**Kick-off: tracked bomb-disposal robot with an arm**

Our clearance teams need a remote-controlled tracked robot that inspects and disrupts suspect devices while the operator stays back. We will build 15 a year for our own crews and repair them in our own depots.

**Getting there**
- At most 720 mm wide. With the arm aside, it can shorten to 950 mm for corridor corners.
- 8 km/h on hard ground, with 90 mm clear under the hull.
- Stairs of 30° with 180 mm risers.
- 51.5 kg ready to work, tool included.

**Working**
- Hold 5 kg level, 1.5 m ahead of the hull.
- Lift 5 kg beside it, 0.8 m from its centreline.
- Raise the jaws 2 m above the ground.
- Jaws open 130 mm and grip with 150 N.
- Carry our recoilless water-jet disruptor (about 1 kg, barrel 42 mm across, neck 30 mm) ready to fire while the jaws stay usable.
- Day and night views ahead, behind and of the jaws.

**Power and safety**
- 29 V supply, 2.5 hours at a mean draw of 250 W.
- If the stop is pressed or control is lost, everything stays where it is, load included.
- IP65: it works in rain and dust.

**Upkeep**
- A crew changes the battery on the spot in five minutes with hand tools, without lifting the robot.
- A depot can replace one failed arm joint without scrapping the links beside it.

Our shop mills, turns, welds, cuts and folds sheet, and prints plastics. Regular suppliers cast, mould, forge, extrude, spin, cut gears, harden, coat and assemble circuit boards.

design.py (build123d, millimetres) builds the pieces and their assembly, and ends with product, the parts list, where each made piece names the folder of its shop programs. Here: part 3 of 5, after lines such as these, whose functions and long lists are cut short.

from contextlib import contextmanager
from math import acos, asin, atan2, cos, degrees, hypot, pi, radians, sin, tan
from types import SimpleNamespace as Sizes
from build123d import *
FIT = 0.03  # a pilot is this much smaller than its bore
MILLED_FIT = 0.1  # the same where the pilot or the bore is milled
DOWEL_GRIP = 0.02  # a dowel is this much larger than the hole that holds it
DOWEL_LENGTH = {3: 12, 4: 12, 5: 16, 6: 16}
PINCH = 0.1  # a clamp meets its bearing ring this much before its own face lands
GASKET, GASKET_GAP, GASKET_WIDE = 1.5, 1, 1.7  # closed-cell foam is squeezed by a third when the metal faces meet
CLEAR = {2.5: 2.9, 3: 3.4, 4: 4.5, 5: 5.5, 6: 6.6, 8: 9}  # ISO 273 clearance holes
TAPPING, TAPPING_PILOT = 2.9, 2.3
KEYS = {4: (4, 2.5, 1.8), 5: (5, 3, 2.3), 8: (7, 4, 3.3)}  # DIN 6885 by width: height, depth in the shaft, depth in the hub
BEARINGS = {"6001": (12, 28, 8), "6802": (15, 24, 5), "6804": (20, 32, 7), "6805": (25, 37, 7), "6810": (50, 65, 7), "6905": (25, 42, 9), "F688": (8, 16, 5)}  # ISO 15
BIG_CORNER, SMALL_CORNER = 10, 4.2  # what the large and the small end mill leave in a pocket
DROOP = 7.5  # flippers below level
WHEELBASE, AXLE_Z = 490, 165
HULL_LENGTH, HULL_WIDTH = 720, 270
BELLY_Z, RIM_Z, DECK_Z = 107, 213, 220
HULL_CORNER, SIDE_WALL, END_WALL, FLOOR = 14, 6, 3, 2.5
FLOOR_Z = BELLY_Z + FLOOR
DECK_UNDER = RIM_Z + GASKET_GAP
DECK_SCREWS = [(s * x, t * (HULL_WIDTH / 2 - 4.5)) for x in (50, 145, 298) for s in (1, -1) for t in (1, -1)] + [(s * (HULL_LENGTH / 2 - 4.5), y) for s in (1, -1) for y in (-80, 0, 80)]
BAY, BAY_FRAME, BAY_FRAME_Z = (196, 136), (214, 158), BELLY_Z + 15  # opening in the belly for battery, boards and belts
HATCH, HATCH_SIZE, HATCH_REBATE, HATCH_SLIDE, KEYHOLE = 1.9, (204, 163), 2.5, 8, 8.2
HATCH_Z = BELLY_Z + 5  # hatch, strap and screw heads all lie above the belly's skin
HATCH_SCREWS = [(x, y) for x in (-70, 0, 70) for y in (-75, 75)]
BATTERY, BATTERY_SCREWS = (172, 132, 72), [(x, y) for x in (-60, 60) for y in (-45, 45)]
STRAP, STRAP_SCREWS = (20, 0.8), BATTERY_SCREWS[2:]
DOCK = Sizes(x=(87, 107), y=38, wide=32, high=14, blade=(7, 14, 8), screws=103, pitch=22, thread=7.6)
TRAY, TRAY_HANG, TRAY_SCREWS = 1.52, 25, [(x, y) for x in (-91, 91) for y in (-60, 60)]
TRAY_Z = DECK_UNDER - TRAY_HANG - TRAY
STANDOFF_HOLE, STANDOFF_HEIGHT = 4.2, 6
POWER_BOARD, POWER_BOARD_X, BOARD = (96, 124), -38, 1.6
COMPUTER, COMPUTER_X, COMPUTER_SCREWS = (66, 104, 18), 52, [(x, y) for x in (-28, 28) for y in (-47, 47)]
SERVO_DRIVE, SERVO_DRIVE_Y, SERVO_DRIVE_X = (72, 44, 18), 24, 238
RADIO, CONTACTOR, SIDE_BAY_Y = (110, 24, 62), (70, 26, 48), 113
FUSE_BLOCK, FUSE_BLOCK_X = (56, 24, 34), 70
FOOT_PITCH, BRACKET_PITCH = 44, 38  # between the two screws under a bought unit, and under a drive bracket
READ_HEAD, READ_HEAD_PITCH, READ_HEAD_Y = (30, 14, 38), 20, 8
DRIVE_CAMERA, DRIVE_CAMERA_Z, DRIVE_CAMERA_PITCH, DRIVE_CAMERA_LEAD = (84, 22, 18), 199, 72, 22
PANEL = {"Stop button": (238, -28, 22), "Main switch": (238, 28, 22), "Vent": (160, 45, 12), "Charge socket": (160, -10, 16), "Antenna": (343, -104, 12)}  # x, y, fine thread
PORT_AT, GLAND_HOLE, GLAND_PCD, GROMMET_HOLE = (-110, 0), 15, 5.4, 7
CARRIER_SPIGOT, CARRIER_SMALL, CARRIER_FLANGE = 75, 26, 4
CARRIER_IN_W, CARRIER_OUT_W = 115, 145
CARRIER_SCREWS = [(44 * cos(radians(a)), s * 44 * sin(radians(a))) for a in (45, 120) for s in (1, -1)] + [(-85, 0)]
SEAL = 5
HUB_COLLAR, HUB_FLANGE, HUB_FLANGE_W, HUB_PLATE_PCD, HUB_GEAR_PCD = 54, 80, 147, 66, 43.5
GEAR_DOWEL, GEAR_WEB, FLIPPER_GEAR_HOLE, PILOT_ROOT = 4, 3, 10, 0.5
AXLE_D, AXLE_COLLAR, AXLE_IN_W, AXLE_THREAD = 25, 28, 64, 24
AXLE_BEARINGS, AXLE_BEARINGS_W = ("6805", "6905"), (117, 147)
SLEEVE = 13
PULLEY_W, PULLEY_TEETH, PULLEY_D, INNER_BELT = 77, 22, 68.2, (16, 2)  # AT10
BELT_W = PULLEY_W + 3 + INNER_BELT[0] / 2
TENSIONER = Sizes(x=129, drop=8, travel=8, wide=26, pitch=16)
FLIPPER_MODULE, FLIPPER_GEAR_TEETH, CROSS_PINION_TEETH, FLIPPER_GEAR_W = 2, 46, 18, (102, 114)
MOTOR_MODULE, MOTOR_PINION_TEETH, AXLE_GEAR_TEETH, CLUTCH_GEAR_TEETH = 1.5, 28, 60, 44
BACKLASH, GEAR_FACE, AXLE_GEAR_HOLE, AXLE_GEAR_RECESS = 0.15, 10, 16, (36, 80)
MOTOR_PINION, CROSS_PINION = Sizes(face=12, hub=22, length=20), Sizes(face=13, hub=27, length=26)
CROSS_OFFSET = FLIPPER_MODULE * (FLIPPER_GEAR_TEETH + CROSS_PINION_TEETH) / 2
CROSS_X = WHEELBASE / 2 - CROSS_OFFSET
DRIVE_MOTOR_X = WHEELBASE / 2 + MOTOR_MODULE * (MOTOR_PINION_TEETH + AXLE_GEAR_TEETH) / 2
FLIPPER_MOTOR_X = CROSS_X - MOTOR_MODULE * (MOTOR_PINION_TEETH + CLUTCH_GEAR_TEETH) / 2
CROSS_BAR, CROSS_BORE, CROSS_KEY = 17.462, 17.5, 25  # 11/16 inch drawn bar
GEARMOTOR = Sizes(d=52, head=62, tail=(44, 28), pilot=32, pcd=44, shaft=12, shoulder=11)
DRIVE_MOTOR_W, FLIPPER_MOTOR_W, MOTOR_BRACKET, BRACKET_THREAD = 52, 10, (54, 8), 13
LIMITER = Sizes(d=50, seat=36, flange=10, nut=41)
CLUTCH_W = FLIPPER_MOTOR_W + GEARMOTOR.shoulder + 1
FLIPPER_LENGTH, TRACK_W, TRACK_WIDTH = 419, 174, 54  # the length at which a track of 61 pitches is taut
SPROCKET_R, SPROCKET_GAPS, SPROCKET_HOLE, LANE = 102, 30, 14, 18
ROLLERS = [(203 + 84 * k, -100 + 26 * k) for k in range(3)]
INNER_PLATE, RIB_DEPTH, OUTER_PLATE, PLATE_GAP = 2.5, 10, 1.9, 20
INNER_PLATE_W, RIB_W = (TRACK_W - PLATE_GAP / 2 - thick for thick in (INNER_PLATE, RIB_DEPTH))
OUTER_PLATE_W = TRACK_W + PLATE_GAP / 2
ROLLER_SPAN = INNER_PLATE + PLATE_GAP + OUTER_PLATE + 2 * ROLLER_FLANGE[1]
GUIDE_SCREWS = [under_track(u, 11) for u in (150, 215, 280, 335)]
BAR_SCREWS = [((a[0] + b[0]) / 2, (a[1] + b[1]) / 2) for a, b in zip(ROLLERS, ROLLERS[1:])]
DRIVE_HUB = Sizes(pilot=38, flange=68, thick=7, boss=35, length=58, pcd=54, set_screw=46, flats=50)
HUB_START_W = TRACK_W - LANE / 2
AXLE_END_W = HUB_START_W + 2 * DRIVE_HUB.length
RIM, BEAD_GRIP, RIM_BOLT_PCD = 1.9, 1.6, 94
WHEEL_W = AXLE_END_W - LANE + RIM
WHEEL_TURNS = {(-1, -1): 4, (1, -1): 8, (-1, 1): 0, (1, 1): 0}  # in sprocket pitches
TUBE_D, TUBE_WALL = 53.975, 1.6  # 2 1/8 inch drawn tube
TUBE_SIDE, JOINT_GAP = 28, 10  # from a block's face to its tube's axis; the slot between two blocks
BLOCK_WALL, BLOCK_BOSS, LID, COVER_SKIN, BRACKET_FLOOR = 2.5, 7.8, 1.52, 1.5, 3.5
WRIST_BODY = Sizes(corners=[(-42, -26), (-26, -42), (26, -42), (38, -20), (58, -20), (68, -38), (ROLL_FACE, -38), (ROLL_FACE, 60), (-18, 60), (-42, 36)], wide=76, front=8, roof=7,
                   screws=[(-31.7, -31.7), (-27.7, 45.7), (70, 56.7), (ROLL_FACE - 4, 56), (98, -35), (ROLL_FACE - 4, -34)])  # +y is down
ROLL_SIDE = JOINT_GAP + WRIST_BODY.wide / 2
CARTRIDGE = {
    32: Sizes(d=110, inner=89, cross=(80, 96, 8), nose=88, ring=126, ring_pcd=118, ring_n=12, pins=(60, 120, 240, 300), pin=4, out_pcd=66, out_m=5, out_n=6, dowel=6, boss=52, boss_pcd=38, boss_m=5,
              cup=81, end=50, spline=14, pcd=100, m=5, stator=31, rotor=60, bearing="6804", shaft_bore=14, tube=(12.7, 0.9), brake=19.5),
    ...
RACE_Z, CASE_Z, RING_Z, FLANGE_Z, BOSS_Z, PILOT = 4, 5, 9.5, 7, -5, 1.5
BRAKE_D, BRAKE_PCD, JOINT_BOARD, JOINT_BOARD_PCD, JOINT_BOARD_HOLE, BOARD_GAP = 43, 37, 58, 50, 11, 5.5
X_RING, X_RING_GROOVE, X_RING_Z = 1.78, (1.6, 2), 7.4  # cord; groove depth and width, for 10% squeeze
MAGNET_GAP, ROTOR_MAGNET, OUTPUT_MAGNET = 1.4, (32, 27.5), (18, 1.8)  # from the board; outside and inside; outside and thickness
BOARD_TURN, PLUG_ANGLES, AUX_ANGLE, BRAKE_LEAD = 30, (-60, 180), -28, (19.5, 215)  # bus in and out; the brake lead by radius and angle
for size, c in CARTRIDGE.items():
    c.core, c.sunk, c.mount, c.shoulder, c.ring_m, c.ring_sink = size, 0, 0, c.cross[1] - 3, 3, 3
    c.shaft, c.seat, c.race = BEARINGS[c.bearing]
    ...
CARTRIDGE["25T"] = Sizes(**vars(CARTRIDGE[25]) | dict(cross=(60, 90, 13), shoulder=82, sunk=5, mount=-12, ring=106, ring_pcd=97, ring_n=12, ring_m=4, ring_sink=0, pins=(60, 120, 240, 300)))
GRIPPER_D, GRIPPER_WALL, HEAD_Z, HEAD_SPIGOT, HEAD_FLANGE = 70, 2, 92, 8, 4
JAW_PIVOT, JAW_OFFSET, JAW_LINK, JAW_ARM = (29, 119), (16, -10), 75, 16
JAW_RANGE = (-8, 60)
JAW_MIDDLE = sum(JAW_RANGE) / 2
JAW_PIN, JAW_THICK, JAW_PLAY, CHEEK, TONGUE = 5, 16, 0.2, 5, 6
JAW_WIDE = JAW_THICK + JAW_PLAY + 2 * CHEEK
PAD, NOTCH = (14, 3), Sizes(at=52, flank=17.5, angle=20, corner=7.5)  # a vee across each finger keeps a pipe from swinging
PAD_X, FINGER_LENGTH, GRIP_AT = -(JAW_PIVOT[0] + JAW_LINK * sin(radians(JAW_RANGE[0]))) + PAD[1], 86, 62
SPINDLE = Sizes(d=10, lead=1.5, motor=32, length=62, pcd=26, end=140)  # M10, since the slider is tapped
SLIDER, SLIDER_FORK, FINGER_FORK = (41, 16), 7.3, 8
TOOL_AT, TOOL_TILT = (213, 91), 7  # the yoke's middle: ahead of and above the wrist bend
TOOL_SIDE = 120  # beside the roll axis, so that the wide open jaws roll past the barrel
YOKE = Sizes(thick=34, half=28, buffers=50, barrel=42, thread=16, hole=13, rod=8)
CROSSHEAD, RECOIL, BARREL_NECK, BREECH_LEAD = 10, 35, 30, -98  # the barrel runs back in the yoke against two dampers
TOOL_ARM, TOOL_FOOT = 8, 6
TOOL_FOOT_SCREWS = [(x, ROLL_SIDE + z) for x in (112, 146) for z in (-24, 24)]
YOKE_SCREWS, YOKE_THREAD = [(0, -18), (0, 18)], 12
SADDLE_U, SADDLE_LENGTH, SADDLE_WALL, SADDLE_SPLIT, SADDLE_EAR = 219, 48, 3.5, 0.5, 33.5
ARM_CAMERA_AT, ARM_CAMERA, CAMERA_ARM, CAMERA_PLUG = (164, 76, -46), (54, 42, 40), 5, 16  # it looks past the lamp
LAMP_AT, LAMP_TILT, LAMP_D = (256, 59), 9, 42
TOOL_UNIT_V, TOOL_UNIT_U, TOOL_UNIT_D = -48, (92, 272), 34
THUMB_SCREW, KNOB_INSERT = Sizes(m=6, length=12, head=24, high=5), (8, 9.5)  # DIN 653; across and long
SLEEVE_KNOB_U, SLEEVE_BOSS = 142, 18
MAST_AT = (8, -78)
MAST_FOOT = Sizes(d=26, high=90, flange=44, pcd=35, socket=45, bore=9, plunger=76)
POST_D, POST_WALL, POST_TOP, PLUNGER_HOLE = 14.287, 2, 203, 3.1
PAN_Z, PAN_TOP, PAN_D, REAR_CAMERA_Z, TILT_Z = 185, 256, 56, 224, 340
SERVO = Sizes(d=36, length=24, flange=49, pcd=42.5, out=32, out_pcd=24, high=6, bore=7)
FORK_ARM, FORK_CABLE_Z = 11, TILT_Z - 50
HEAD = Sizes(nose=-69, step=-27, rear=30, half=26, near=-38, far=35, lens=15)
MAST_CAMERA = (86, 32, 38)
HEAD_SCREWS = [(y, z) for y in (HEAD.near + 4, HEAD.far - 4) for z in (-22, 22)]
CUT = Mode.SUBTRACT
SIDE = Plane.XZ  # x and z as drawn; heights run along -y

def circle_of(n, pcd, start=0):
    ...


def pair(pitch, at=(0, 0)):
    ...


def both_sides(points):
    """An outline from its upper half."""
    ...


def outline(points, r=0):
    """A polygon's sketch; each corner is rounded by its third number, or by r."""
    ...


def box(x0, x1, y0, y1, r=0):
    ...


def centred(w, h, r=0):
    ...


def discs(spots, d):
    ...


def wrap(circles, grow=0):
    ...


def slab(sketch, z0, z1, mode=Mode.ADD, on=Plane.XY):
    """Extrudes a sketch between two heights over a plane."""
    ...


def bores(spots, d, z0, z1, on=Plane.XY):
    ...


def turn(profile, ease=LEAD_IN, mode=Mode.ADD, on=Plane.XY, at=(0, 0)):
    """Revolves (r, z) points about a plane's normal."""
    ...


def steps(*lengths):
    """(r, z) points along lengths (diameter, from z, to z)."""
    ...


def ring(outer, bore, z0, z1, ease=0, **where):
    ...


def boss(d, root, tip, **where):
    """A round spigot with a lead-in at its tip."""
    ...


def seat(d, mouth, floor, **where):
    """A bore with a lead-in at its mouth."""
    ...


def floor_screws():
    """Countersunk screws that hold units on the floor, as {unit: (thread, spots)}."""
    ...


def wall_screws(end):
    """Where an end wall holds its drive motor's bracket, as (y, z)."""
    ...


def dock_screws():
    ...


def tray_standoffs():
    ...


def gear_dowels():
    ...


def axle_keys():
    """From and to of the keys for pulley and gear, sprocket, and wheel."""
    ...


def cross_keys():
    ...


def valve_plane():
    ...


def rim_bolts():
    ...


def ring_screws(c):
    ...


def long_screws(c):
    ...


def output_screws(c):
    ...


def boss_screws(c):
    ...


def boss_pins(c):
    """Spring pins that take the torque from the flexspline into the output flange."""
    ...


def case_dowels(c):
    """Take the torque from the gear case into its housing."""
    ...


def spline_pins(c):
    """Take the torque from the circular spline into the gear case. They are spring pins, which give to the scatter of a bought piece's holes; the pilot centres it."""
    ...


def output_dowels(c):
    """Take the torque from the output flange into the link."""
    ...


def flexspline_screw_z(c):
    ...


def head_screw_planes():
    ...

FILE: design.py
def make_gripper_base():
    c, floor = CARTRIDGE[17], JOINT_GAP + BRACKET_FLOOR
    with BuildPart() as base:
        turn(steps((c.nose, RACE_Z, JOINT_GAP), (GRIPPER_D, JOINT_GAP, HEAD_Z), (GRIPPER_D - 2 * GRIPPER_WALL, HEAD_Z, floor)) + [(0, floor), (0, FLANGE_Z + PINCH)] + steps((c.cross[0] + FIT, FLANGE_Z + PINCH, RACE_Z)), 0.4)
        bores([(0, 0)], round(c.tube[0] + 4.5), FLANGE_Z, floor)
        bores(output_screws(c), CLEAR[c.out_m], FLANGE_Z, floor)
        bores(output_dowels(c), c.dowel + FIT, FLANGE_Z, floor)
        for plane in head_screw_planes():
            bores([(0, 0)], CLEAR[3], GRIPPER_D / 2 - 4, GRIPPER_D, plane)
    return base.part


def jaw_pivots():
    return [JAW_PIVOT, (JAW_PIVOT[0] + JAW_OFFSET[0], JAW_PIVOT[1] + JAW_OFFSET[1])]


def make_gripper_head():
    """Two cheeks that carry the link pins and guide the slider, on a flange that holds the spindle motor."""
    (x1, _), (x2, z2) = jaw_pivots()
    back, face, slot = HEAD_Z - HEAD_SPIGOT, HEAD_Z + HEAD_FLANGE, (JAW_THICK + JAW_PLAY) / 2
    half = [(x2 + 7, face, 0), (x2 + 7, z2 + 5, 3), (x1 - 9, SPINDLE.end + 2, 3)]
    with BuildPart() as head:
        slab(outline(half + [(-x, z, r) for x, z, r in reversed(half)]), -JAW_WIDE / 2, JAW_WIDE / 2, on=SIDE)
        slab(box(-60, 60, -slot, slot), face, SPINDLE.end + 3, CUT)
        slab(discs([(0, 0)], GRIPPER_D), HEAD_Z, face)
        boss(GRIPPER_D - 2 * GRIPPER_WALL - 0.1, HEAD_Z, back)
        bores([(0, 0)], 48, back, HEAD_Z - 2)
        bores([(0, 0)], SPINDLE.d + 4, back, face)
        bores(pair(SPINDLE.pcd), CLEAR[3], back, face)
        bores([(s * x, z) for x, z in jaw_pivots() for s in (1, -1)], JAW_PIN - DOWEL_GRIP, -JAW_WIDE, JAW_WIDE, SIDE)
        for plane in head_screw_planes():
            bores([(0, 0)], 3, 22, GRIPPER_D / 2, plane)
    return head.part


def make_spindle_motor():
    with BuildPart() as motor:
        turn(steps((SPINDLE.motor - 2, -SPINDLE.length, -34), (SPINDLE.motor, -34, 0), (13.9, 0, 2), (SPINDLE.d + 0.1, 2, -16)) + [(0, -16), (0, -SPINDLE.length)], 0.3)
        bores(pair(SPINDLE.pcd), 3, -7, 0)
    return motor.part


def make_spindle():
    with BuildPart() as spindle:
        turn(steps((SPINDLE.d, -15.9, SPINDLE.end - HEAD_Z + 2)) + [(0, SPINDLE.end - HEAD_Z + 2), (0, -15.9)])
    return spindle.part


def crank_pin(angle):
    """The bell crank's inner pin from its pivot, with the link at this angle."""
    return -JAW_ARM * cos(radians(angle - JAW_MIDDLE)), JAW_ARM * sin(radians(angle - JAW_MIDDLE))


def make_slider():
    (wide, long), near, far = SLIDER, JAW_PIVOT[0] - JAW_ARM - 0.3, JAW_PIVOT[0] + crank_pin(JAW_RANGE[0])[0] + 0.3
    with BuildPart() as slider:
        slab(centred(wide, long, 1), -JAW_THICK / 2, JAW_THICK / 2, on=SIDE)
        for s in (1, -1):
            slab(box(s * SLIDER_FORK, s * wide, -TONGUE / 2 - 0.2, TONGUE / 2 + 0.2), -long, long, CUT)
            slab(wrap([(s * near, 0, JAW_PIN / 2 + 0.03), (s * far, 0, JAW_PIN / 2 + 0.03)]), -JAW_THICK, JAW_THICK, CUT, SIDE)
        bores([(0, 0)], SPINDLE.d, -long, long)
    return slider.part


def make_jaw_link():
    with BuildPart() as link:
        slab(wrap([(0, 0, 5.5), (0, JAW_LINK, 5.5)]), -JAW_THICK / 2, JAW_THICK / 2)
        bores([(0, 0), (0, JAW_LINK)], JAW_PIN + FIT, -JAW_THICK, JAW_THICK)
    return link.part


def make_jaw_crank():
    pin = crank_pin(0)
    with BuildPart() as crank:
        slab(wrap([(0, 0, 7), (0, JAW_LINK, 5.5)]), -JAW_THICK / 2, JAW_THICK / 2)
        slab(wrap([(0, 0, 7), (*pin, 5)]), -TONGUE / 2, TONGUE / 2)
        fillet(crank.edges().filter_by(Axis.Z).filter_by(lambda e: e.center().X < -6 and 0 < e.center().Y < 12 and abs(e.length - TONGUE) < 0.01), SMALL_CORNER)
        bores([(0, 0), (0, JAW_LINK)], JAW_PIN + FIT, -JAW_THICK, JAW_THICK)
        bores([pin], JAW_PIN - DOWEL_GRIP, -JAW_THICK, JAW_THICK)
    return crank.part


def on_flank(side, along):
    """A point of the finger's vee, measured from its bottom toward the tip (1) or the knuckle (-1)."""
    a = radians(NOTCH.angle)
    return PAD_X + (NOTCH.flank - along) * sin(a), NOTCH.at + side * along * cos(a)


def pad_seats():
    """The middle of each pad and the way that it faces."""
    a, along = radians(NOTCH.angle), NOTCH.flank - PAD[0] / 2 - 0.5
    return [(on_flank(side, along), (-cos(a), -side * sin(a))) for side in (1, -1)] + [((PAD_X, FINGER_LENGTH - 2 - PAD[0] / 2), (-1, 0))]


def make_finger():
    x, z = JAW_OFFSET
    vee = [on_flank(1, NOTCH.flank), (*on_flank(1, 0), NOTCH.corner), on_flank(-1, NOTCH.flank)]
    with BuildPart() as finger:
        slab(outline([(-7, -7, 5), (x + 1, z - 8, 5), (x + 9, z, 5), (10, 22, 20), (PAD_X + 6, FINGER_LENGTH, 3), (PAD_X, FINGER_LENGTH, 1), *vee, (PAD_X, 32, 2), (-7, 16, 12)]), -JAW_WIDE / 2, JAW_WIDE / 2)
        slab(box(-30, 40, -30, FINGER_FORK), -(JAW_THICK + JAW_PLAY) / 2, (JAW_THICK + JAW_PLAY) / 2, CUT)
        slab(wrap([(0, 24, 5), (-4, 35, 4.2)]), -JAW_WIDE, JAW_WIDE, CUT)
        bores([(0, 0), JAW_OFFSET], JAW_PIN - DOWEL_GRIP, -JAW_WIDE, JAW_WIDE)
    return finger.part


def make_finger_pad():
    with BuildPart() as pad:
        slab(centred(PAD[0], JAW_WIDE - 2, 2), 0, PAD[1])
    return pad.part


# ================================================================ tool and forearm fittings
def tool_point(along, up):
    """A point of the tool's frame on the wrist body's side, where +y is down."""
    a = radians(TOOL_TILT)
    return TOOL_AT[0] + along * cos(a) + up * sin(a), -TOOL_AT[1] + along * sin(a) - up * cos(a)


def make_tool_arm():
    roof, face = -WRIST_BODY.wide / 2, ROLL_SIDE + TOOL_SIDE - YOKE.half
    with BuildPart() as arm:
        slab(outline([(102, roof), (163, roof), (*tool_point(17, -26), 6), (*tool_point(17, 26), 6), (*tool_point(-17, 26), 12), (102, roof - 16, 6)]), face - TOOL_ARM, face)
        slab(outline([(102, ROLL_SIDE - 31), (152, ROLL_SIDE - 31), (152, face - TOOL_ARM, BIG_CORNER), (163, face - TOOL_ARM), (163, face), (102, face)]), -roof, TOOL_FOOT - roof, on=SIDE)
        slab(wrap([(160, -61, 10), (184, -78, 13)]), face - TOOL_ARM, face, CUT)
        bores([tool_point(*p) for p in YOKE_SCREWS], CLEAR[6], face - TOOL_ARM, face)
        bores(TOOL_FOOT_SCREWS, CLEAR[4], -roof, TOOL_FOOT - roof, SIDE)
    return arm.part


def damper_spots():
    return [(0, s * YOKE.buffers) for s in (1, -1)]


def make_tool_yoke():
    """The barrel slides in its hard anodised bore; the dampers' rods are screwed into it."""
    y, half = YOKE, YOKE.thick / 2
    with BuildPart() as yoke:
        slab(outline(both_sides([(y.half, 25, 6), (8, y.buffers + 8, 7), (-8, y.buffers + 8, 7), (-y.half + 2, 10, 20)])), -half, half)
        seat(y.barrel + MILLED_FIT, half, -half)
        bores(damper_spots(), y.rod, -half, half)
        bores([(0, s * 33) for s in (1, -1)], y.hole, -half, half)
        bores([(up, along) for along, up in YOKE_SCREWS], 6, y.half - YOKE_THREAD, y.half, Plane.YZ)
    return yoke.part


def make_recoil_crosshead():
    """Clamped between barrel and breech, it carries the dampers' bodies back with them."""
    y, front = YOKE, -YOKE.thick / 2
    with BuildPart() as crosshead:
        slab(wrap([(0, -y.buffers, 12), (2, 0, 22), (0, y.buffers, 12), (-2, 0, 22)]), front - CROSSHEAD, front)
        seat(BARREL_NECK + MILLED_FIT, front, front - CROSSHEAD)
        bores(damper_spots(), y.thread, front - CROSSHEAD, front)
    return crosshead.part


def make_tool_barrel():
    """The bought tool's outside only."""
    shoulder = -YOKE.thick / 2
    clamped, end = shoulder - CROSSHEAD, shoulder - CROSSHEAD - 20
    with BuildPart() as barrel:
        turn(steps((BARREL_NECK - 2, end, clamped), (BARREL_NECK, clamped, shoulder), (YOKE.barrel, shoulder, 58), (48, 58, 70), (36, 70, 130)) + [(14, 140), (13, 208), (9, 208), (9, 200), (0, 200), (0, end)], 1)
    return barrel.part


def make_tool_breech():
    """The counter-charge leaves by the nozzle at its back; the firing lead enters at its side."""
    face = -YOKE.thick / 2 - CROSSHEAD
    with BuildPart() as breech:
        turn([(0, -100), (4, -100), (7.5, -118), *steps((20, -118, -106), (40, -106, -90), (52, -90, -66), (44, -66, -58), (54, -58, face), (BARREL_NECK - 2, face, face - 22)), (0, face - 22)], 1.5)
    return breech.part


def damper_room():
    """From and to of the room that the piston runs in."""
    front = -YOKE.thick / 2 - CROSSHEAD - 3
    return front - RECOIL - 10, front


def make_recoil_damper():
    """The body; its oil and its return spring aren't drawn"""
    front, (back, gland) = -YOKE.thick / 2, damper_room()
    with BuildPart() as damper:
        turn([(0, -200), (5, -200), (5, -206), *steps((25, -206, -160), (20, -160, front - CROSSHEAD), (YOKE.thread, front - CROSSHEAD, front - 0.5), (YOKE.rod + 0.1, front - 0.5, gland), (14.1, gland, back - 1)), (0, back - 1)], 1)
    return damper.part


def make_damper_rod():
    back, gland = damper_room()
    with BuildPart() as rod:
        turn([(0, back), *steps((14, back, gland - RECOIL), (YOKE.rod, gland - RECOIL, 4)), (0, 4)], 0.5)
    return rod.part


def saddle_screws():
    return [(SADDLE_U + u, s * SADDLE_EAR) for u in (-14, 14) for s in (1, -1)]


def half_collar(side):
    """The upper (1) or lower (-1) half of the forearm's clamp; x runs along the tube and +y is up."""
    span = SADDLE_U - SADDLE_LENGTH / 2, SADDLE_U + SADDLE_LENGTH / 2
    shape = (discs([(0, 0)], TUBE_D + 2 * SADDLE_WALL) + centred(18, 2 * SADDLE_EAR + 9, 2)) - box(side * SADDLE_SPLIT, -side * 60, -60, 60)
    slab(shape, *span, on=Plane.YZ)


def lamp_plane():
    return Plane((*LAMP_AT, 0), x_dir=(0, 0, 1), z_dir=(cos(radians(LAMP_TILT)), sin(radians(LAMP_TILT)), 0))


def knob_face():
    """Where the sleeve's boss ends, on the near side of the forearm."""
    return -TUBE_D / 2 - 1 - KNOB_INSERT[1]


def make_saddle():
    """Upper half of the forearm clamp, with the camera's fork and the lamp's band; a thumb screw steadies the sleeve under the camera."""
    (u, v, w), wide, rear = ARM_CAMERA_AT, ARM_CAMERA[2], SLEEVE_KNOB_U - SLEEVE_BOSS / 2 - 3
    cheeks = [(w + wide / 2, w + wide / 2 + CAMERA_ARM), (w - wide / 2 - CAMERA_ARM, w - wide / 2)]
    with BuildPart() as saddle:
        half_collar(1)
        slab(discs([(0, 0)], TUBE_D + 2 * SADDLE_WALL) - box(SADDLE_SPLIT, -60, -60, 60), rear, SADDLE_U, on=Plane.YZ)
        slab(discs([(SLEEVE_KNOB_U, 0)], SLEEVE_BOSS), knob_face(), -TUBE_D / 2 - 0.2)
        slab(outline([(u - 10, 20), (LAMP_AT[0] + 9, 20), (LAMP_AT[0] + 7, 42), (SADDLE_U, 34), (u + 30, 34), (u + 18, 44), (u - 10, 44)]), -9, 9)
        for cheek in cheeks:
            slab(wrap([(u, v, 10), (u + 4, 42, 14)]), *cheek)
            bores([(u, v)], CLEAR[6], *cheek)
        slab(box(u - 8, u + 16, 32, 44), cheeks[1][1], -9)
        ring(LAMP_D + 7, LAMP_D, -6, 6, on=lamp_plane())
        bores([(0, 0)], LAMP_D + 0.2, -60, 60, lamp_plane())
        bores([(0, 0)], TUBE_D, rear, LAMP_AT[0] + 20, Plane.YZ)
        bores([(SLEEVE_KNOB_U, 0)], KNOB_INSERT[0], knob_face(), 0)
        bores([(0, 0)], CLEAR[4], 0, LAMP_D, Plane(lamp_plane().origin, z_dir=(0, 0, 1)))
        bores([(SADDLE_U, 0)], 7, -40, 0, SIDE)
        bores(saddle_screws(), CLEAR[3], -12, 0, SIDE)
    return saddle.part


def make_thumb_screw():
    t = THUMB_SCREW
    with BuildPart() as screw:
        turn([(0, -t.length), *steps((t.m, -t.length, 0), (t.head, 0, t.high)), (0, t.high)])
        bores(circle_of(24, t.head + 0.6), 1.6, 0, t.high)
    return screw.part


def make_cradle():
    """Lower half of the forearm clamp, with the ring for the tool control unit."""
    span = SADDLE_U - SADDLE_LENGTH / 2, SADDLE_U + SADDLE_LENGTH / 2
    with BuildPart() as cradle:
        half_collar(-1)
        slab(discs([(TOOL_UNIT_V, 0)], TOOL_UNIT_D + 6) + box(TOOL_UNIT_V, -20, -14, 14), *span, on=Plane.YZ)
        bores([(TOOL_UNIT_V, 0)], TOOL_UNIT_D + 0.2, *span, Plane.YZ)
        bores([(0, 0)], TUBE_D, *span, Plane.YZ)
        bores([(SADDLE_U, 0)], 7, 0, -TOOL_UNIT_V, SIDE)
        bores([(SADDLE_U + 14, 0)], CLEAR[4], -TOOL_UNIT_V, TOOL_UNIT_D - TOOL_UNIT_V, SIDE)
        bores(saddle_screws(), TAPPING_PILOT, 0, 12, SIDE)
    return cradle.part

def make_arm_camera():
    long, high, wide = ARM_CAMERA
    with BuildPart() as camera:
        slab(centred(high, wide, 5), -long / 2, long / 2 - 8, on=Plane.YZ)
        turn(steps((34, long / 2 - 8, long / 2 + 4), (27, long / 2 + 4, long / 2)) + [(0, long / 2), (0, long / 2 - 8)], 1, on=Plane.YZ)
        boss(12, -high / 2, -high / 2 - 9, on=SIDE, at=(-long / 2 + 12, 0))
        boss(12, -long / 2, -long / 2 - CAMERA_PLUG, on=Plane.YZ)
        for s in (1, -1):
            bores([(0, 0)], 6, s * (wide / 2 - 10), s * wide / 2)
    return camera.part


def make_arm_lamp():
    with BuildPart() as lamp:
        turn([(0, -48), *steps((LAMP_D - 8, -48, -38), (LAMP_D, -38, 72), (LAMP_D - 6, 72, 69)), (0, 69)], 1.5)
        bores([(0, 0)], 4, LAMP_D / 2 - 8, LAMP_D, Plane.YZ)
    return lamp.part


def make_tool_unit():
    with BuildPart() as part:
        turn([(0, TOOL_UNIT_U[0]), *steps((TOOL_UNIT_D, *TOOL_UNIT_U)), (0, TOOL_UNIT_U[1])], 5, on=Plane.YZ)
        bores([(SADDLE_U + 14, 0)], 4, TOOL_UNIT_D / 2 - 8, TOOL_UNIT_D, SIDE)
    return part.part


def make_grommet(lead):
    with BuildPart() as grommet:
        turn(steps((GROMMET_HOLE, -2.5, 0.1), (11, 0.1, 2.5), (lead, 2.5, -2.5)), 0)
    return grommet.part


# ================================================================ mast
def make_mast_foot():
    f = MAST_FOOT
    with BuildPart() as foot:
        turn(steps((f.flange, 0, 4), (f.d, 4, f.high), (POST_D + 0.06, f.high, f.high - f.socket)) + [(0, f.high - f.socket), (0, 0)])
        bores([(0, 0)], f.bore, 0, f.high - f.socket)
        seat(GLAND_HOLE + 4.5, 0, 1.6)  # squeezes the deck grommet's flange by 20%
        bores(circle_of(3, f.pcd, 90), CLEAR[4], 0, 4)
        bores([(0, f.plunger)], 6, 0, f.d, Plane.YZ)
    return foot.part


def make_mast_post():
    with BuildPart() as post:
        ring(POST_D, POST_D - 2 * POST_WALL, MAST_FOOT.high - MAST_FOOT.socket, POST_TOP)
        bores([(0, MAST_FOOT.plunger)], PLUNGER_HOLE, 0, POST_D, Plane.YZ)
    return post.part


def make_plunger():
    """Indexing plunger with a pull ring."""
    r = MAST_FOOT.d / 2
    with BuildPart() as plunger:
        turn([(0, POST_D / 2 - POST_WALL - 0.2), *steps((3, POST_D / 2 - POST_WALL - 0.2, 7.6), (6, 7.6, r), (10, r, r + 6)), (0, r + 6)], 0)
        with Locations(Plane((0, 0, r + 17), z_dir=(1, 0, 0))):
            Torus(14, 1.3)
    return plunger.part


def servo_screws():
    return circle_of(3, SERVO.pcd, 90)


def make_servo_case():
    s = SERVO
    with BuildPart() as case:
        turn(steps((s.d, -s.length, 0), (s.flange, 0, 2), (20.1, 2, -10), (s.bore, -10, -s.length)), 0.3)
        bores(servo_screws(), CLEAR[3], 0, 2)
    return case.part


def make_servo_output():
    s = SERVO
    with BuildPart() as output:
        turn(steps((20, -9.9, 2.2), (s.out, 2.2, s.high + 2), (s.bore, s.high + 2, -9.9)), 0.3)
        bores(pair(s.out_pcd), 3, 2.2, s.high + 2)
    return output.part


def make_pan_housing():
    r = PAN_D / 2
    with BuildPart() as shell:
        turn([(POST_D / 2 + 0.1, PAN_Z), (r - 7, PAN_Z), (r, PAN_Z + 14), (r + 2, PAN_Z + 28), (r + 2, PAN_TOP - 14), (r - 1, PAN_TOP), (SERVO.d / 2 + 0.2, PAN_TOP), (SERVO.d / 2 + 0.2, PAN_TOP - 14),
              (r - 2, PAN_TOP - 22), (r - 2, PAN_Z + 28), (12, POST_TOP + 2), (5, POST_TOP + 2), (5, POST_TOP), (POST_D / 2 + 0.1, POST_TOP)], 0)
        slab(box(-26, 26, REAR_CAMERA_Z - 19, REAR_CAMERA_Z + 19, 4), 14, r + 3, on=Plane.YZ)
        bores([(0, 0)], SERVO.d + 0.4, POST_TOP + 2, PAN_TOP)
        bores(servo_screws(), TAPPING_PILOT, PAN_TOP - 11, PAN_TOP)
        bores(pair(44, (0, REAR_CAMERA_Z)), TAPPING_PILOT, r - 9, r + 3, Plane.YZ)
        bores([(0, REAR_CAMERA_Z - 4)], 8, 0, r + 3, Plane.YZ)
    return shell.part


def make_rear_camera():
    with BuildPart() as camera:
        slab(centred(52, 20, 4), 0, 2)
        slab(centred(36, 37, 4), 0, 50)
        seat(26, 50, 47)
        bores(pair(44), CLEAR[3], 0, 2)
    return camera.part


def make_mast_fork():
    """Sits on the pan actuator; its one arm holds the tilt actuator's output."""
    base, side = PAN_TOP + SERVO.high + 2, SERVO.high + 2 - HEAD.near
    with BuildPart() as fork:
        turn([(SERVO.out / 2 + 0.3, base - 3), (26, base - 3), (26, base + 3), (19.5, base + 18), (16.5, base + 18), (16.5, base + 4), (GROMMET_HOLE / 2, base + 4), (GROMMET_HOLE / 2, base), (SERVO.out / 2 + 0.3, base)], 0)
        slab(outline([(-16, base), (16, base), (16, TILT_Z + 20, 12), (-16, TILT_Z + 20, 12)]), side, side + FORK_ARM, on=SIDE)
        slab(box(-16, 16, -side, -17), base, base + 6)
        for s in (1, -1):
            slab(outline([(-side, base + 6), (-12, base + 6), (-12, base + 16), (-side, base + 22)]), s * 12, s * 16, on=Plane.YZ)
        bores([(0, 0)], 33, base + 4, base + 40)
        slab(box(-2, 2, 15, 27), base + 4, base + 8, CUT)  # drain
        bores(pair(SERVO.out_pcd), CLEAR[3], base, base + 4)
        bores([(0, TILT_Z + s * SERVO.out_pcd / 2) for s in (1, -1)], CLEAR[3], side, side + FORK_ARM, SIDE)
        bores([(0, TILT_Z), (0, FORK_CABLE_Z)], SERVO.bore, side, side + FORK_ARM, SIDE)
    return fork.part


def make_camera_head():
    """The tilting shell; its origin is on the tilt axis."""
    h, (_, wide, high) = HEAD, MAST_CAMERA
    with BuildPart() as shell:
        slab(box(h.near, h.far, -h.half, h.half, 4), h.step, h.rear, on=Plane.YZ)
        slab(box(h.lens - 20, h.far, -h.half + 1, h.half - 1, 5), h.nose, h.step, on=Plane.YZ)
        slab(box(h.lens - wide / 2 - 0.2, h.lens + wide / 2 + 0.2, -high / 2 - 0.2, high / 2, 1) + box(h.near + 14, h.lens, -15, 15), h.step + 4, h.rear, CUT, Plane.YZ)
        slab(box(h.lens - wide / 2 - 0.2, h.lens + wide / 2 + 0.2, -high / 2 - 0.2, high / 2, 1), h.nose + 6, h.step + 4, CUT, Plane.YZ)
        bores([(h.lens, 0)], 28, h.nose, h.step, Plane.YZ)
        bores([(0, 0)], SERVO.d + 0.4, -h.near - SERVO.length - 1, -h.near, SIDE)
        bores([(-y, x) for x, y in servo_screws()], TAPPING_PILOT, -h.near - 11, -h.near, SIDE)
        bores(HEAD_SCREWS, TAPPING_PILOT, h.rear - 10, h.rear, Plane.YZ)
        bores([(6, h.lens)], CLEAR[8], 0, h.half)
    return shell.part


def make_head_cover():
    h = HEAD
    with BuildPart() as cover:
        slab(box(h.near, h.far, -h.half, h.half, 4), 0, 3)
        slab(box(h.near + 10, h.far - 10, -h.half + 7, h.half - 7, 6), 3, 5)
        bores(HEAD_SCREWS, CLEAR[3], 0, 3)
    return cover.part


def make_mast_camera():
    long, wide, high = MAST_CAMERA
    with BuildPart() as camera:
        slab(box(HEAD.lens - wide / 2, HEAD.lens + wide / 2, -high / 2, high / 2, 1.5), HEAD.nose + 6, HEAD.nose + 6 + long, on=Plane.YZ)
        seat(24, HEAD.nose + 6, HEAD.nose + 8, on=Plane.YZ, at=(HEAD.lens, 0))
        bores([(6, HEAD.lens)], 8, high / 2 - 10, high)
    return camera.part


def make_mast_lamp():
    with BuildPart() as lamp:
        turn([(0, -15), (4, -15), (4, 0), (13, 0), (13, 10), (0, 10)], 0)
        slab(box(-14, 14, 10, 41, 4), -18, 14, on=Plane.YZ)
        turn(steps((23, -18, -42), (17, -42, -40)) + [(0, -40), (0, -18)], 1, on=Plane.YZ, at=(0, 26))
    return lamp.part


# ================================================================ layout: where each copy lies, what it moves with, and how it goes in
# Screws are set with thread locker, or with thread sealant where their holes pierce a sealed wall; gear cases, bearing rings and the gripper's head are bedded in flange sealant.
# Cap screws are class 12.9, and dowels or spring pins, not friction, take the torque across every screwed face of the drives. The spur gears are packed with a clinging lithium grease.
places, bodies, joins, joints, stops, couples, loops, drives, wheels, cables, groups, axles = {}, {"hull": []}, [], [], [], [], [], [], [], [], [[]], {}
UP, DOWN, FLIP, HERE = (0, 0, 1), (0, 0, -1), Rot(180, 0, 0), Location()


def point(frame, p=(0, 0, 0)):
    return [round(v, 3) for v in (frame * Pos(*p)).position]


def way_of(frame, way=UP):
    return [round(v, 6) for v in (frame * Pos(*way)).position - frame.position]


def frame_at(origin, x, z):
    return Plane(origin, x_dir=x, z_dir=z).location


def copy(piece, place, body):
    places.setdefault(piece, []).append(place)
    bodies.setdefault(body, []).append(name := last(piece))
    return name


def last(piece):
    return f"{piece}-{len(places[piece])}"


def step(names, frame, way, travel):
    """One step of the assembly; way is in the frame's axes, a list of moves for a path, or None for the first piece."""
    how = {} if way is None else {"in_place": way} if isinstance(way, str) else {"path": [way_of(frame, move) for move in way]} if isinstance(way, list) else {"from": way_of(frame, way), "travel": travel}
    groups[-1].append({"put": names, **how})


def brought_in(*moves):
    """Adds further moves, outward, to the way of the last step's pieces."""
    latest = groups[-1][-1]
    latest["path"] = [[latest["travel"] * v for v in latest.pop("from")], *moves]
    del latest["travel"]


def lowered_in(side):
    """The last step's pieces first come down into the open hull, past the end of that side's axle."""
    brought_in([0, -side * 50, 0], [0, 0, RIM_Z - BELLY_Z])


def put(piece, place, body, way=UP, travel=40, **joined):
    step([name := copy(piece, place, body)], place, way, travel)
    joins.extend([name, other, how] for how, other in joined.items())
    return name


def put_unit(parts, way=UP, travel=40):
    """The parts (piece, place, body) of one bought unit, which go in together."""
    names = [copy(*part) for part in parts]
    step(names, parts[0][1], way, travel)
    return names


def put_each(piece, frame, spots, z, body, down=False, travel=20, **joined):
    names = [copy(piece, frame * Pos(x, y, z) * (FLIP if down else HERE), body) for x, y in spots]
    step(names, frame, DOWN if down else UP, travel)
    joins.extend([name, other, how] for name in names for how, other in joined.items())
    return names


def screws(kind, m, length, frame, spots, z, body, down=False):
    """Screws whose heads bear at z; down: they come from the frame's -z."""
    return put_each(f"{kind} screw {'ST' if kind == 'Tapping' else 'M'}{m}x{length}", frame, spots, z, body, down, length + 2)


def dowels(d, frame, spots, z, body, tight, down=False):
    """Dowels that begin at z; down: they reach toward the frame's -z, and come from there."""
    return put_each(f"Dowel {d}x{DOWEL_LENGTH[d]}", frame, spots, z, body, down, 25, press=tight)


def spring_pins(d, frame, spots, z, body, through, down=False):
    """Spring pins that are driven through one piece into another, and grip both; z and down as for dowels."""
    names = put_each(f"Spring pin {d}x{DOWEL_LENGTH[d]}", frame, spots, z, body, down, 25)
    joins.extend([name, other, "press"] for name in names for other in through)


def bearing(code, place, outer, inner, way=UP, travel=30, seat=None, shaft=None):
    names = put_unit([(f"Bearing {code} outer", place, outer), (f"Bearing {code} inner", place, inner)], way, travel)
    joins.extend([name, other, "press"] for name, other in zip(names, (seat, shaft)) if other)
    return names


@contextmanager
def built_aside(name, frame, way=UP, travel=100):
    groups.append([])
    yield
    inside = groups.pop()
    groups[-1].append({"group": name, "steps": inside})
    step(["@" + name], frame, way, travel)


def hinge(name, on, frame, limits=None, axis=None, moves=None):
    joints.append({"name": name, "type": "hinge", "on": on, "moves": moves or name, "at": point(frame), "axis": axis or way_of(frame), **({"range": list(limits)} if limits else {})})


def across(x, y, angle, toward):
    """A frame on the axles' level with z along toward * y, and x at an angle from +x up."""
    return frame_at((x, y, AXLE_Z), (cos(radians(angle)), 0, sin(radians(angle))), (0, toward, 0))


def meshing(angle, count, mate, line):
    """The angle of a gear of mate teeth that lies along line from a gear of count teeth at angle."""
    return line + 180 + 180 / mate - (angle - line) * count / mate


END, SIDE_NAME = {-1: "front", 1: "rear"}, {-1: "left", 1: "right"}
INWARD, FLIPPER_ANGLE = {-1: 0, 1: 180}, {-1: 180 + DROOP, 1: -DROOP}


def lay_gearmotor(kind, name, x, w, toward, angle, way, travel):
    """A gearmotor on its bracket, with its pinion."""
    fixed, turning = across(x, toward * w, 90 + 90 * toward, toward), across(x, toward * w, angle, toward)
    end = GEARMOTOR.shoulder + MOTOR_PINION.length
    with built_aside(name, fixed, way, travel):
        bracket = put(kind + " bracket", fixed, "hull", None)
        if kind == "Flipper":
            put("Cross bush", fixed * Pos(CROSS_X - FLIPPER_MOTOR_X, 0, 0), "hull", travel=20, press=bracket)
        unit = put_unit([(kind + " gearmotor", fixed, "hull"), (kind + " gearmotor shaft", turning, name)], DOWN, 45)
        screws("Sunk", 4, 16, fixed, circle_of(4, GEARMOTOR.pcd, 45), MOTOR_BRACKET[1], "hull")
        pinion = put("Motor pinion", turning * Pos(0, 0, GEARMOTOR.shoulder), name)
        put("Pinion washer", turning * Pos(0, 0, end), name)
        screws("Button", 4, 10, turning, [(0, 0)], end + 1.5, name)
    return unit, pinion


def from_belly(unit, length, x):
    """The two countersunk screws under the unit that stands at x."""
    m, spots = floor_screws()[unit]
    screws("Sunk", m, length, HERE, [spot for spot in spots if spot[0] * x > 0], BELLY_Z, "hull", True)


def lay_idler(piece, name, frame, body):
    """A wheel on its bearing and axle; a toothed ring keeps the bearing in the plastic."""
    wide, pin = BEARINGS["6001"][2], put("Idler axle", frame, body, None)
    rings = bearing("6001", frame * Pos(0, 0, -wide / 2), name, body, shaft=pin)
    idler = put(piece, frame, name, DOWN, press=rings[0])
    put("Retaining ring", frame * Pos(0, 0, wide / 2), name, travel=12, press=idler)
    hinge(name, body, frame, axis=[0, -1, 0])
    return idler


def lay_floor_units():
    units = [("Servo drive", s * SERVO_DRIVE_X, t * SERVO_DRIVE_Y, FOOT_PITCH) for s in (-1, 1) for t in (-1, 1)] + [("Radio", 0, -SIDE_BAY_Y, FOOT_PITCH), ("Contactor", 0, SIDE_BAY_Y, FOOT_PITCH), ("Fuse block", FUSE_BLOCK_X, SIDE_BAY_Y, FOOT_PITCH)]
    for piece, x, y, pitch in units + [("Flipper encoder head", s * CROSS_X, s * READ_HEAD_Y, READ_HEAD_PITCH) for s in (-1, 1)]:
        put(piece, Pos(x, y, FLOOR_Z), "hull", travel=110)
        screws("Sunk", 3, 8, HERE, pair(pitch, (x, y)), BELLY_Z, "hull", True)
    put("Battery dock", HERE, "hull", travel=100)
    screws("Cap", 3, 20, HERE, dock_screws(), BAY_FRAME_Z + DOCK.high, "hull")
    for s in (-1, 1):
        end = frame_at((s * HULL_LENGTH / 2, 0, DRIVE_CAMERA_Z), (0, 1, 0), (s, 0, 0))
        put("Grommet", end * Pos(s * DRIVE_CAMERA_LEAD, 0, -END_WALL) * FLIP, "hull", travel=8, press="Hull-1")
        put("Drive camera", end, "hull")
        screws("Button", 3, 6, end, pair(DRIVE_CAMERA_PITCH), 3, "hull")


def lay_cross_shaft(s):
    """The flipper gearmotor, torque limiter and cross shaft of one end; returns the pinions by side."""
    name, motor, axis = f"{END[s]} cross shaft", f"{END[s]} flipper motor", [0, -s, 0]
    angle = meshing(FLIPPER_ANGLE[s], FLIPPER_GEAR_TEETH, CROSS_PINION_TEETH, INWARD[s])
    frame, pinions = across(s * CROSS_X, 0, angle, -s), {}
    key = lambda w0: put(f"Key 5x{CROSS_KEY}", frame * Pos(CROSS_BAR / 2 - KEYS[5][1], 0, w0), name, (1, 0, 0), 10)
    with built_aside(name, HERE, UP, 120):
        shaft = put("Cross shaft", frame, name, None)
        key(cross_keys()[2][0])
        put("Limiter hub", frame * Pos(0, 0, CLUTCH_W), name, UP, 120)
        screws("Set", 4, 8, frame * Pos(0, 0, CLUTCH_W - LIMITER.flange / 2) * SIDE.location, [(0, 0)], CROSS_BAR / 2 + 8, name)
        clutch = put("Clutch gear", frame * Pos(0, 0, CLUTCH_W), name, UP, 110)
        put("Limiter nut", frame * Pos(0, 0, CLUTCH_W + GEAR_FACE), name, UP, 100)
        unit, driver = lay_gearmotor("Flipper", motor, s * FLIPPER_MOTOR_X, FLIPPER_MOTOR_W, -s, meshing(angle, CLUTCH_GEAR_TEETH, MOTOR_PINION_TEETH, INWARD[s]), DOWN, 175)
        put("Flipper encoder magnet", frame * Pos(0, 0, -READ_HEAD_Y), name, DOWN, 130, glue=shaft)
        for t, (w0, _) in zip((s, -s), cross_keys()):
            out = across(s * CROSS_X, 0, angle, t)
            key(w0)
            pinions[t] = put("Cross pinion", out * Pos(0, 0, CARRIER_IN_W - 0.5) * FLIP, name, DOWN, glue=shaft)
    from_belly("flipper motor", 25, s)
    hinge(name, "hull", frame, axis=axis)
    hinge(motor, "hull", across(s * FLIPPER_MOTOR_X, -s * FLIPPER_MOTOR_W, 0, 1), axis=axis)
    couples.append({"follows": motor, "drive": name, "ratio": -CLUTCH_GEAR_TEETH / MOTOR_PINION_TEETH, "between": [driver, clutch]})
    drives.append({"joint": f"{END[s]} left flipper", "by": unit, "rated": 175, "peak": 204, "speed": 20, "brake": True})  # 0.3 N m x 216 x 4.02 x 0.68; the limiter's 80 N m x 2.56 is the peak
    return pinions


def axle_angle(s, t):
    return FLIPPER_ANGLE[s] + WHEEL_TURNS[s, t] * 360 / SPROCKET_GAPS


def lay_corner(s, t, pinion):
    """Carrier, flipper hub and axle are pressed together on the bench and go in from outside as one; only the gear goes on inside the hull."""
    flipper, wheel, x = f"{END[s]} {SIDE_NAME[t]} flipper", f"{END[s]} {SIDE_NAME[t]} wheel", s * WHEELBASE / 2
    fixed, swing, spin = across(x, 0, 180 - INWARD[s], t), across(x, 0, FLIPPER_ANGLE[s], t), across(x, 0, axle_angle(s, t), t)
    at = lambda frame, w: frame * Pos(0, 0, w)
    with built_aside(f"{END[s]} {SIDE_NAME[t]} corner", fixed, UP, 80):
        carrier = put("Bearing carrier", fixed, "hull", None)
        put("Carrier bush", fixed * Pos(-CROSS_OFFSET, 0, CARRIER_IN_W), "hull", DOWN, 20, press=carrier)
        outer = bearing("6810", at(fixed, CARRIER_OUT_W - SEAL - BEARINGS["6810"][2]), "hull", flipper, seat=carrier)
        put("Hub seal", at(fixed, CARRIER_OUT_W - SEAL), "hull", press=carrier)
        hub = put("Flipper hub", swing, flipper, travel=60, press=outer[1])
        bearing("6810", at(fixed, CARRIER_IN_W), "hull", flipper, DOWN, seat=carrier, shaft=hub)
        dowels(GEAR_DOWEL, swing, gear_dowels(), FLIPPER_GEAR_W[1] - GEAR_WEB + DOWEL_LENGTH[GEAR_DOWEL], flipper, hub, True)
        large = bearing(AXLE_BEARINGS[1], at(swing, AXLE_BEARINGS_W[1]), flipper, wheel, seat=hub)
        put("Axle seal", at(swing, RIB_W + RIB_DEPTH - SEAL - 1), flipper, press=hub)
        axles[wheel] = put("Axle", spin, wheel, travel=110, press=large[1])
        put("Bearing spacer", spin, wheel, DOWN, 90)
        bearing(AXLE_BEARINGS[0], at(swing, AXLE_BEARINGS_W[0]), flipper, wheel, DOWN, 65, hub, axles[wheel])
    screws("Button", 4, 10, fixed, CARRIER_SCREWS, HULL_WIDTH / 2 + CARRIER_FLANGE, "hull")
    gear = put("Flipper gear", swing, flipper, DOWN, 54)
    brought_in([0, 0, RIM_Z - BELLY_Z])
    screws("Cap", 4, 12, swing, circle_of(6, HUB_GEAR_PCD), FLIPPER_GEAR_W[1] - GEAR_WEB, flipper, True)
    lowered_in(t)
    hinge(flipper, "hull", at(fixed, HULL_WIDTH / 2), (DROOP - 155, DROOP + 155), [0, -s, 0])  # it folds back until it nears its neighbour
    hinge(wheel, "hull", at(fixed, HULL_WIDTH / 2), axis=[0, -1, 0])
    ratio, cross = -FLIPPER_GEAR_TEETH / CROSS_PINION_TEETH, f"{END[s]} cross shaft"
    couples.append({"follows": cross, "drive": flipper, "ratio": ratio, "between": [pinion, gear]} if t < 0 else {"follows": flipper, "drive": cross, "ratio": 1 / ratio, "between": [gear, pinion]})


def lay_pulley(s, t):
    """What an axle carries inside the hull; returns the pulley, and the gear if this axle has one."""
    wheel, spin = f"{END[s]} {SIDE_NAME[t]} wheel", across(s * WHEELBASE / 2, 0, axle_angle(s, t), t)
    at = lambda w: spin * Pos(0, 0, w)
    put("Axle sleeve", at(AXLE_BEARINGS_W[0] - SLEEVE), wheel, DOWN, 55)
    put("Key 8x36", spin * Pos(AXLE_D / 2 - KEYS[8][1], 0, axle_keys()[0][0]), wheel, (1, 0, 0), 8)
    lowered_in(t)
    pulley = put("Pulley", at(PULLEY_W), wheel, DOWN, 41)
    driven = put("Axle gear" if s == t else "Axle spacer", at(AXLE_IN_W), wheel, DOWN, 16)
    put("Axle washer", at(AXLE_IN_W - 2), wheel, DOWN, 10)
    screws("Button", 8, 20, spin, [(0, 0)], AXLE_IN_W - 2, wheel, True)
    return pulley, driven


def lay_side_drive(t, corners):
    """One side's gearmotor, and the belt to its other axle with its tensioner. The belt is threaded open and pinned, so no shaft comes out to change it."""
    name, wheel, tensioner = f"{SIDE_NAME[t]} drive motor", f"{END[t]} {SIDE_NAME[t]} wheel", f"{SIDE_NAME[t]} tensioner"
    angle, run = meshing(axle_angle(t, t), AXLE_GEAR_TEETH, MOTOR_PINION_TEETH, 180 - INWARD[t]), across(0, t * BELT_W, 90 + 90 * t, t)
    centre, back = run * Pos(TENSIONER.x, -TENSIONER.drop, 0), -PLATE_GAP / 2 - MOTOR_BRACKET[1]
    with built_aside(tensioner, HERE, UP, 110):
        idler = lay_idler("Tensioner wheel", tensioner, centre, "hull")
        put("Tensioner post", centre * Pos(0, 0, -PLATE_GAP / 2), "hull", DOWN)
        put_each("Washer M6", centre, [(0, 0)], back, "hull", True)
        screws("Hex", 6, 20, centre, [(0, 0)], back - 1.6, "hull", True)
    from_belly("tensioner", 12, -t)
    belt = put("Inner belt", run, "hull", "threaded")
    unit, pinion = lay_gearmotor("Drive", name, t * DRIVE_MOTOR_X, DRIVE_MOTOR_W, t, angle, [(0, 0, -MOTOR_PINION.face - 1), (0, 120, 0)], None)
    from_belly("drive motor", 12, t)
    screws("Button", 4, 12, Plane.YZ.location, wall_screws(t), t * HULL_LENGTH / 2, "hull", t < 0)
    hinge(name, "hull", across(t * DRIVE_MOTOR_X, t * DRIVE_MOTOR_W, 0, 1), axis=[0, -1, 0])
    couples.append({"follows": name, "drive": wheel, "ratio": -AXLE_GEAR_TEETH / MOTOR_PINION_TEETH, "between": [pinion, corners[t, t][1]]})
    couples.extend({"follows": joint, "drive": wheel, "between": [follower, corners[t, t][0]], "belt": belt} for joint, follower in ((f"{END[-t]} {SIDE_NAME[t]} wheel", corners[-t, t][0]), (tensioner, idler)))
    drives.append({"joint": wheel, "by": unit, "rated": 20, "peak": 45, "speed": 960, "brake": True})  # 0.8 N m x 30 x 0.85; 10 km/h on the tyres


def lay_electronics():
    put("Deck gasket", Pos(0, 0, RIM_Z), "hull", glue="Hull-1")
    with built_aside("deck", HERE):
        deck = put("Deck", HERE, "hull", None)
        put_each(f"Standoff M3x{TRAY_HANG}", HERE, TRAY_SCREWS, DECK_UNDER, "hull", True)
        put_each("Deck grommet", HERE, [PORT_AT, MAST_AT], DECK_Z, "hull", press=deck)
    screws("Sunk", 4, 16, HERE, DECK_SCREWS, DECK_Z, "hull")
    for piece, (x, y, _) in PANEL.items():
        put(piece, Pos(x, y, DECK_Z), "hull")
    top = TRAY_Z + STANDOFF_HEIGHT
    with built_aside("tray", HERE, DOWN, 115):
        tray = put("Tray", Pos(0, 0, TRAY_Z), "hull", None)
        put_each("Clinch standoff", HERE, tray_standoffs(), TRAY_Z, "hull", press=tray)
        put("Power board", Pos(POWER_BOARD_X, 0, top), "hull")
        put("Computer", Pos(COMPUTER_X, 0, top), "hull")
        screws("Button", 3, 6, HERE, tray_standoffs(), top + BOARD, "hull")
    screws("Button", 3, 6, HERE, TRAY_SCREWS, TRAY_Z, "hull", True)


def lay_battery():
    under = HATCH_Z - HATCH
    put("Hatch gasket", Pos(0, 0, HATCH_Z + GASKET_GAP - GASKET), "hull", DOWN, glue="Hull-1")
    with built_aside("battery", HERE, [(-HATCH_SLIDE, 0, 0), (0, 0, -90)]):
        put("Battery hatch", Pos(0, 0, under), "hull", None)
        put("Battery", Pos(0, 0, HATCH_Z), "hull")
        put("Battery strap", Pos(0, 0, under - STRAP[1]), "hull", DOWN, 10)
        screws("Button", 4, 8, HERE, BATTERY_SCREWS[:2], under, "hull", True)
        screws("Button", 4, 8, HERE, STRAP_SCREWS, under - STRAP[1], "hull", True)
    screws("Button", 4, 8, HERE, HATCH_SCREWS, under, "hull", True)


def lay_flipper(s, t):
    corner, x = f"{END[s]} {SIDE_NAME[t]}", s * WHEELBASE / 2
    flipper, wheel, idler, hand = corner + " flipper", corner + " wheel", corner + " idler", -s * t
    swing, spin = across(x, 0, FLIPPER_ANGLE[s], t), across(x, 0, axle_angle(s, t), t)
    flat_at, outward = lambda w: swing * Pos(0, 0, w) * (HERE if hand > 0 else FLIP), (0, 0, hand)
    spots, face, tip = lambda points: [(u, hand * v) for u, v in points], OUTER_PLATE_W + OUTER_PLATE, swing * Pos(FLIPPER_LENGTH, 0, TRACK_W)
    plates = [put("Inner plate" if hand > 0 else "Mirrored inner plate", flat_at(INNER_PLATE_W + INNER_PLATE / 2), flipper, outward, 135)]
    screws("Cap", 5, 16, swing, circle_of(6, HUB_PLATE_PCD), INNER_PLATE_W + INNER_PLATE, flipper)
    put("Key 8x36", spin * Pos(AXLE_D / 2 - KEYS[8][1], 0, axle_keys()[1][0]), wheel, (1, 0, 0), 8)
    with built_aside(corner + " sprocket", spin, UP, 125):
        put("Drive hub", spin * Pos(0, 0, HUB_START_W), wheel, None)
        sprocket = put("Sprocket", spin * Pos(0, 0, TRACK_W), wheel, DOWN)
        screws("Button", 6, 12, spin, circle_of(4, DRIVE_HUB.pcd, 45), TRACK_W + LANE / 2 - 6, wheel, True)
    screws("Set", 5, 5, spin * Pos(0, 0, HUB_START_W + DRIVE_HUB.set_screw) * SIDE.location, [(0, 0)], (AXLE_D - FIT) / 2 + 5, wheel)
    with built_aside(idler, swing):
        rolling = {idler: lay_idler("Idler", idler, tip, flipper)}
    screws("Button", 6, 10, swing, [(FLIPPER_LENGTH, 0)], INNER_PLATE_W, flipper, True)
    for piece in ("Roller bar", "Guide bar"):
        put(piece, flat_at(TRACK_W), flipper, outward)
    plates.append(put("Outer plate", flat_at(OUTER_PLATE_W + OUTER_PLATE / 2), flipper, outward))
    screws("Button", 4, 30, swing, spots(GUIDE_SCREWS + BAR_SCREWS), face, flipper)
    screws("Button", 6, 10, swing, [(FLIPPER_LENGTH, 0)], face, flipper)
    for k, (u, v) in enumerate(spots(ROLLERS)):
        roller, middle = f"{corner} roller {k + 1}", swing * Pos(u, v, (INNER_PLATE_W + face) / 2)
        inboard, outboard = (middle * side * Pos(0, 0, -ROLLER_SPAN / 2) for side in (HERE, FLIP))
        with built_aside(roller, middle, DOWN, 55):  # pressed into the plate by the bearing's flange
            shaft = put("Roller axle", middle, roller, None)
            bearing("F688", inboard, flipper, roller, DOWN, 15, plates[0], shaft)
        bearing("F688", outboard, flipper, roller, DOWN, 15, plates[1], shaft)  # pressed by both rings, with the anvil under the axle's other end
        for side in (HERE, FLIP):
            rolling[roller] = put("Roller", middle * side * Pos(0, 0, ROLLER_SPAN / 2), roller, travel=15, press=shaft)
        hinge(roller, flipper, middle, axis=[0, -1, 0])
    track = put("Track", flat_at(TRACK_W), flipper, "wound")
    couples.extend({"follows": joint, "drive": wheel, "between": [name, sprocket], "belt": track} for joint, name in rolling.items())


def lay_wheel(s, t):
    wheel, spin = f"{END[s]} {SIDE_NAME[t]} wheel", across(s * WHEELBASE / 2, 0, axle_angle(s, t), t)
    middle = spin * Pos(0, 0, WHEEL_W)
    put("Key 8x36", spin * Pos(AXLE_D / 2 - KEYS[8][1], 0, axle_keys()[2][0]), wheel, (1, 0, 0), 8, glue=axles[wheel])  # so that it stays when the wheel comes off
    with built_aside(wheel, spin, UP, 80):
        put("Drive hub", spin * Pos(0, 0, AXLE_END_W) * FLIP, wheel, None)
        inner = put("Rim half", middle * FLIP, wheel, DOWN, 70)
        tyre = put("Tyre", middle * (HERE if t > 0 else FLIP), wheel, (0, 0, t), 120, press=inner)
        outer = put("Rim half", middle, wheel, travel=70)
        put("Valve", middle * valve_plane().location, wheel, travel=8, snap=outer)  # the inner tube's stem, which only passes through the rim
        screws("Button", 4, 10, middle, rim_bolts(), RIM, wheel)
        put_each("Lock nut M4", middle, rim_bolts(), -RIM, wheel, True)
        screws("Cap", 6, 10, middle, circle_of(4, DRIVE_HUB.pcd, 45), RIM, wheel)
    put("Wheel knob", spin * Pos(0, 0, AXLE_END_W), wheel)
    wheels.append([wheel, tyre])


def lay_cartridge(name, size, ratio, face, out, fixed, moving, holder, limits, rating, axis=None):
    """A joint cartridge, built on the bench and pushed into its holder. face is the housing's frame and out the next link's."""
    c, rotor, at = CARTRIDGE[size], name + " rotor", lambda frame, z: frame * Pos(0, 0, z)
    sized, inner, core, turning = lambda piece: f"{piece} {size}", lambda piece: f"{piece} {c.core}", at(face, -c.sunk), at(out, -c.sunk)
    dowels(c.pin, face, case_dowels(c), c.mount + CASE_Z - 0.5 - DOWEL_LENGTH[c.pin], fixed, holder)
    with built_aside(name + " cartridge", face, UP, 20 - c.board + (40 if name == "wrist roll" else 0)):
        case = put(sized("Gear case"), face, fixed, None)
        flange = put(sized("Output flange"), out, moving, UP, 25)
        bearing(cross_name(c), at(face, RACE_Z - c.cross[2]), fixed, moving, seat=case, shaft=flange)
        gears = put_unit([(f"Circular spline {c.core} i{ratio}", core, fixed), (f"Flexspline {c.core} i{ratio}", turning, moving), (f"Wave generator {c.core} i{ratio}", core, rotor)], DOWN, 50)
        spring_pins(c.m, core, spline_pins(c), c.spline - c.end + DOWEL_LENGTH[c.m] / 2, fixed, (gears[0], case), True)
        screws("Cap", c.boss_m, 12, out, boss_screws(c), flexspline_screw_z(c), moving)
        spring_pins(c.boss_m, turning, boss_pins(c), BOSS_Z - 2 * c.boss_m + 2, moving, (flange, gears[1]))
        with built_aside(name + " motor", core, DOWN, 40):  # pressed together while an anvil still reaches the front bearing's inner ring and the shaft's nose
            housing = put(inner("Motor housing"), core, fixed, None)
            front = bearing(c.bearing, at(core, c.front - c.race), fixed, rotor, DOWN, 40, seat=housing)
            shaft = put(inner("Rotor shaft"), core, rotor, DOWN, 60, press=front[1], glue=gears[2])
            motor = put_unit([(inner("Stator"), core, fixed), (inner("Rotor"), core, rotor)], DOWN, 60)
            joins.extend([[motor[0], housing, "glue"], [motor[1], shaft, "glue"]])
            with built_aside(name + " end shield", core, DOWN, 40):  # pressed onto the shaft by the bearing's inner ring
                shield = put(inner("End shield"), core, fixed, None)
                bearing(c.bearing, at(core, c.rear - c.race), fixed, rotor, UP, 15, shield, shaft)
        put("Lead sleeve", core * Pos(*c.lead, c.back), fixed, DOWN, 10, press=shield)
        screws("Cap", c.m, {32: 70, 25: 60, 17: 45}[c.core], core, long_screws(c), c.shield, fixed, True)
        brake = put_unit([(inner("Brake"), core, fixed), (inner("Brake disc"), core, rotor)], DOWN)
        joins.append([brake[1], shaft, "glue"])
        screws("Cap", 2.5, {32: 25, 25: 20, 17: 16}[c.core], core, circle_of(3, BRAKE_PCD, 30), c.back - c.brake, fixed, True)
        put(f"Rotor magnet {c.shaft}", at(core, c.board + MAGNET_GAP), rotor, DOWN, 10, glue=shaft)
        tube = put(inner("Cable tube"), at(turning, c.board + 1), moving, UP, 130, glue=flange)
        put(f"Output magnet {round(c.tube[0])}", at(turning, c.board + MAGNET_GAP), moving, DOWN, 10, glue=tube)
        put_each(f"Standoff M3x{round(c.brake + BOARD_GAP)}", core, circle_of(3, JOINT_BOARD_PCD), c.back, fixed, True)
        put("Joint board", at(core, c.board) * FLIP * Rot(0, 0, BOARD_TURN), fixed)
        if name == "wrist roll":
            lay_slip_ring(at(core, c.board - BOARD) * FLIP, fixed, moving, tube)
        else:
            screws("Button", 3, 6, core, circle_of(3, JOINT_BOARD_PCD), c.board - BOARD, fixed, True)
        dowels(c.dowel, out, output_dowels(c), FLANGE_Z + 5 - DOWEL_LENGTH[c.dowel], moving, flange)
    clamp = put(sized("Bearing ring"), face, fixed)
    screws("Cap", c.ring_m, 30 if c.mount else 12, face, ring_screws(c), RING_Z - c.ring_sink, fixed)
    put(inner("Joint seal"), at(face, X_RING_Z), fixed, travel=8, press=clamp)
    hinge(name, fixed, face, limits, axis, moving)
    hinge(rotor, fixed, at(core, c.front), axis=axis)
    couples.append({"follows": rotor, "drive": name, "ratio": -ratio, "between": [gears[2], gears[1]], "unit": True})
    drives.append({"joint": name, "by": motor, **dict(zip(("rated", "peak", "speed"), rating)), "brake": True})


def cross_name(c):
    return f"CR{c.cross[0]}" + "T" * bool(c.sunk)
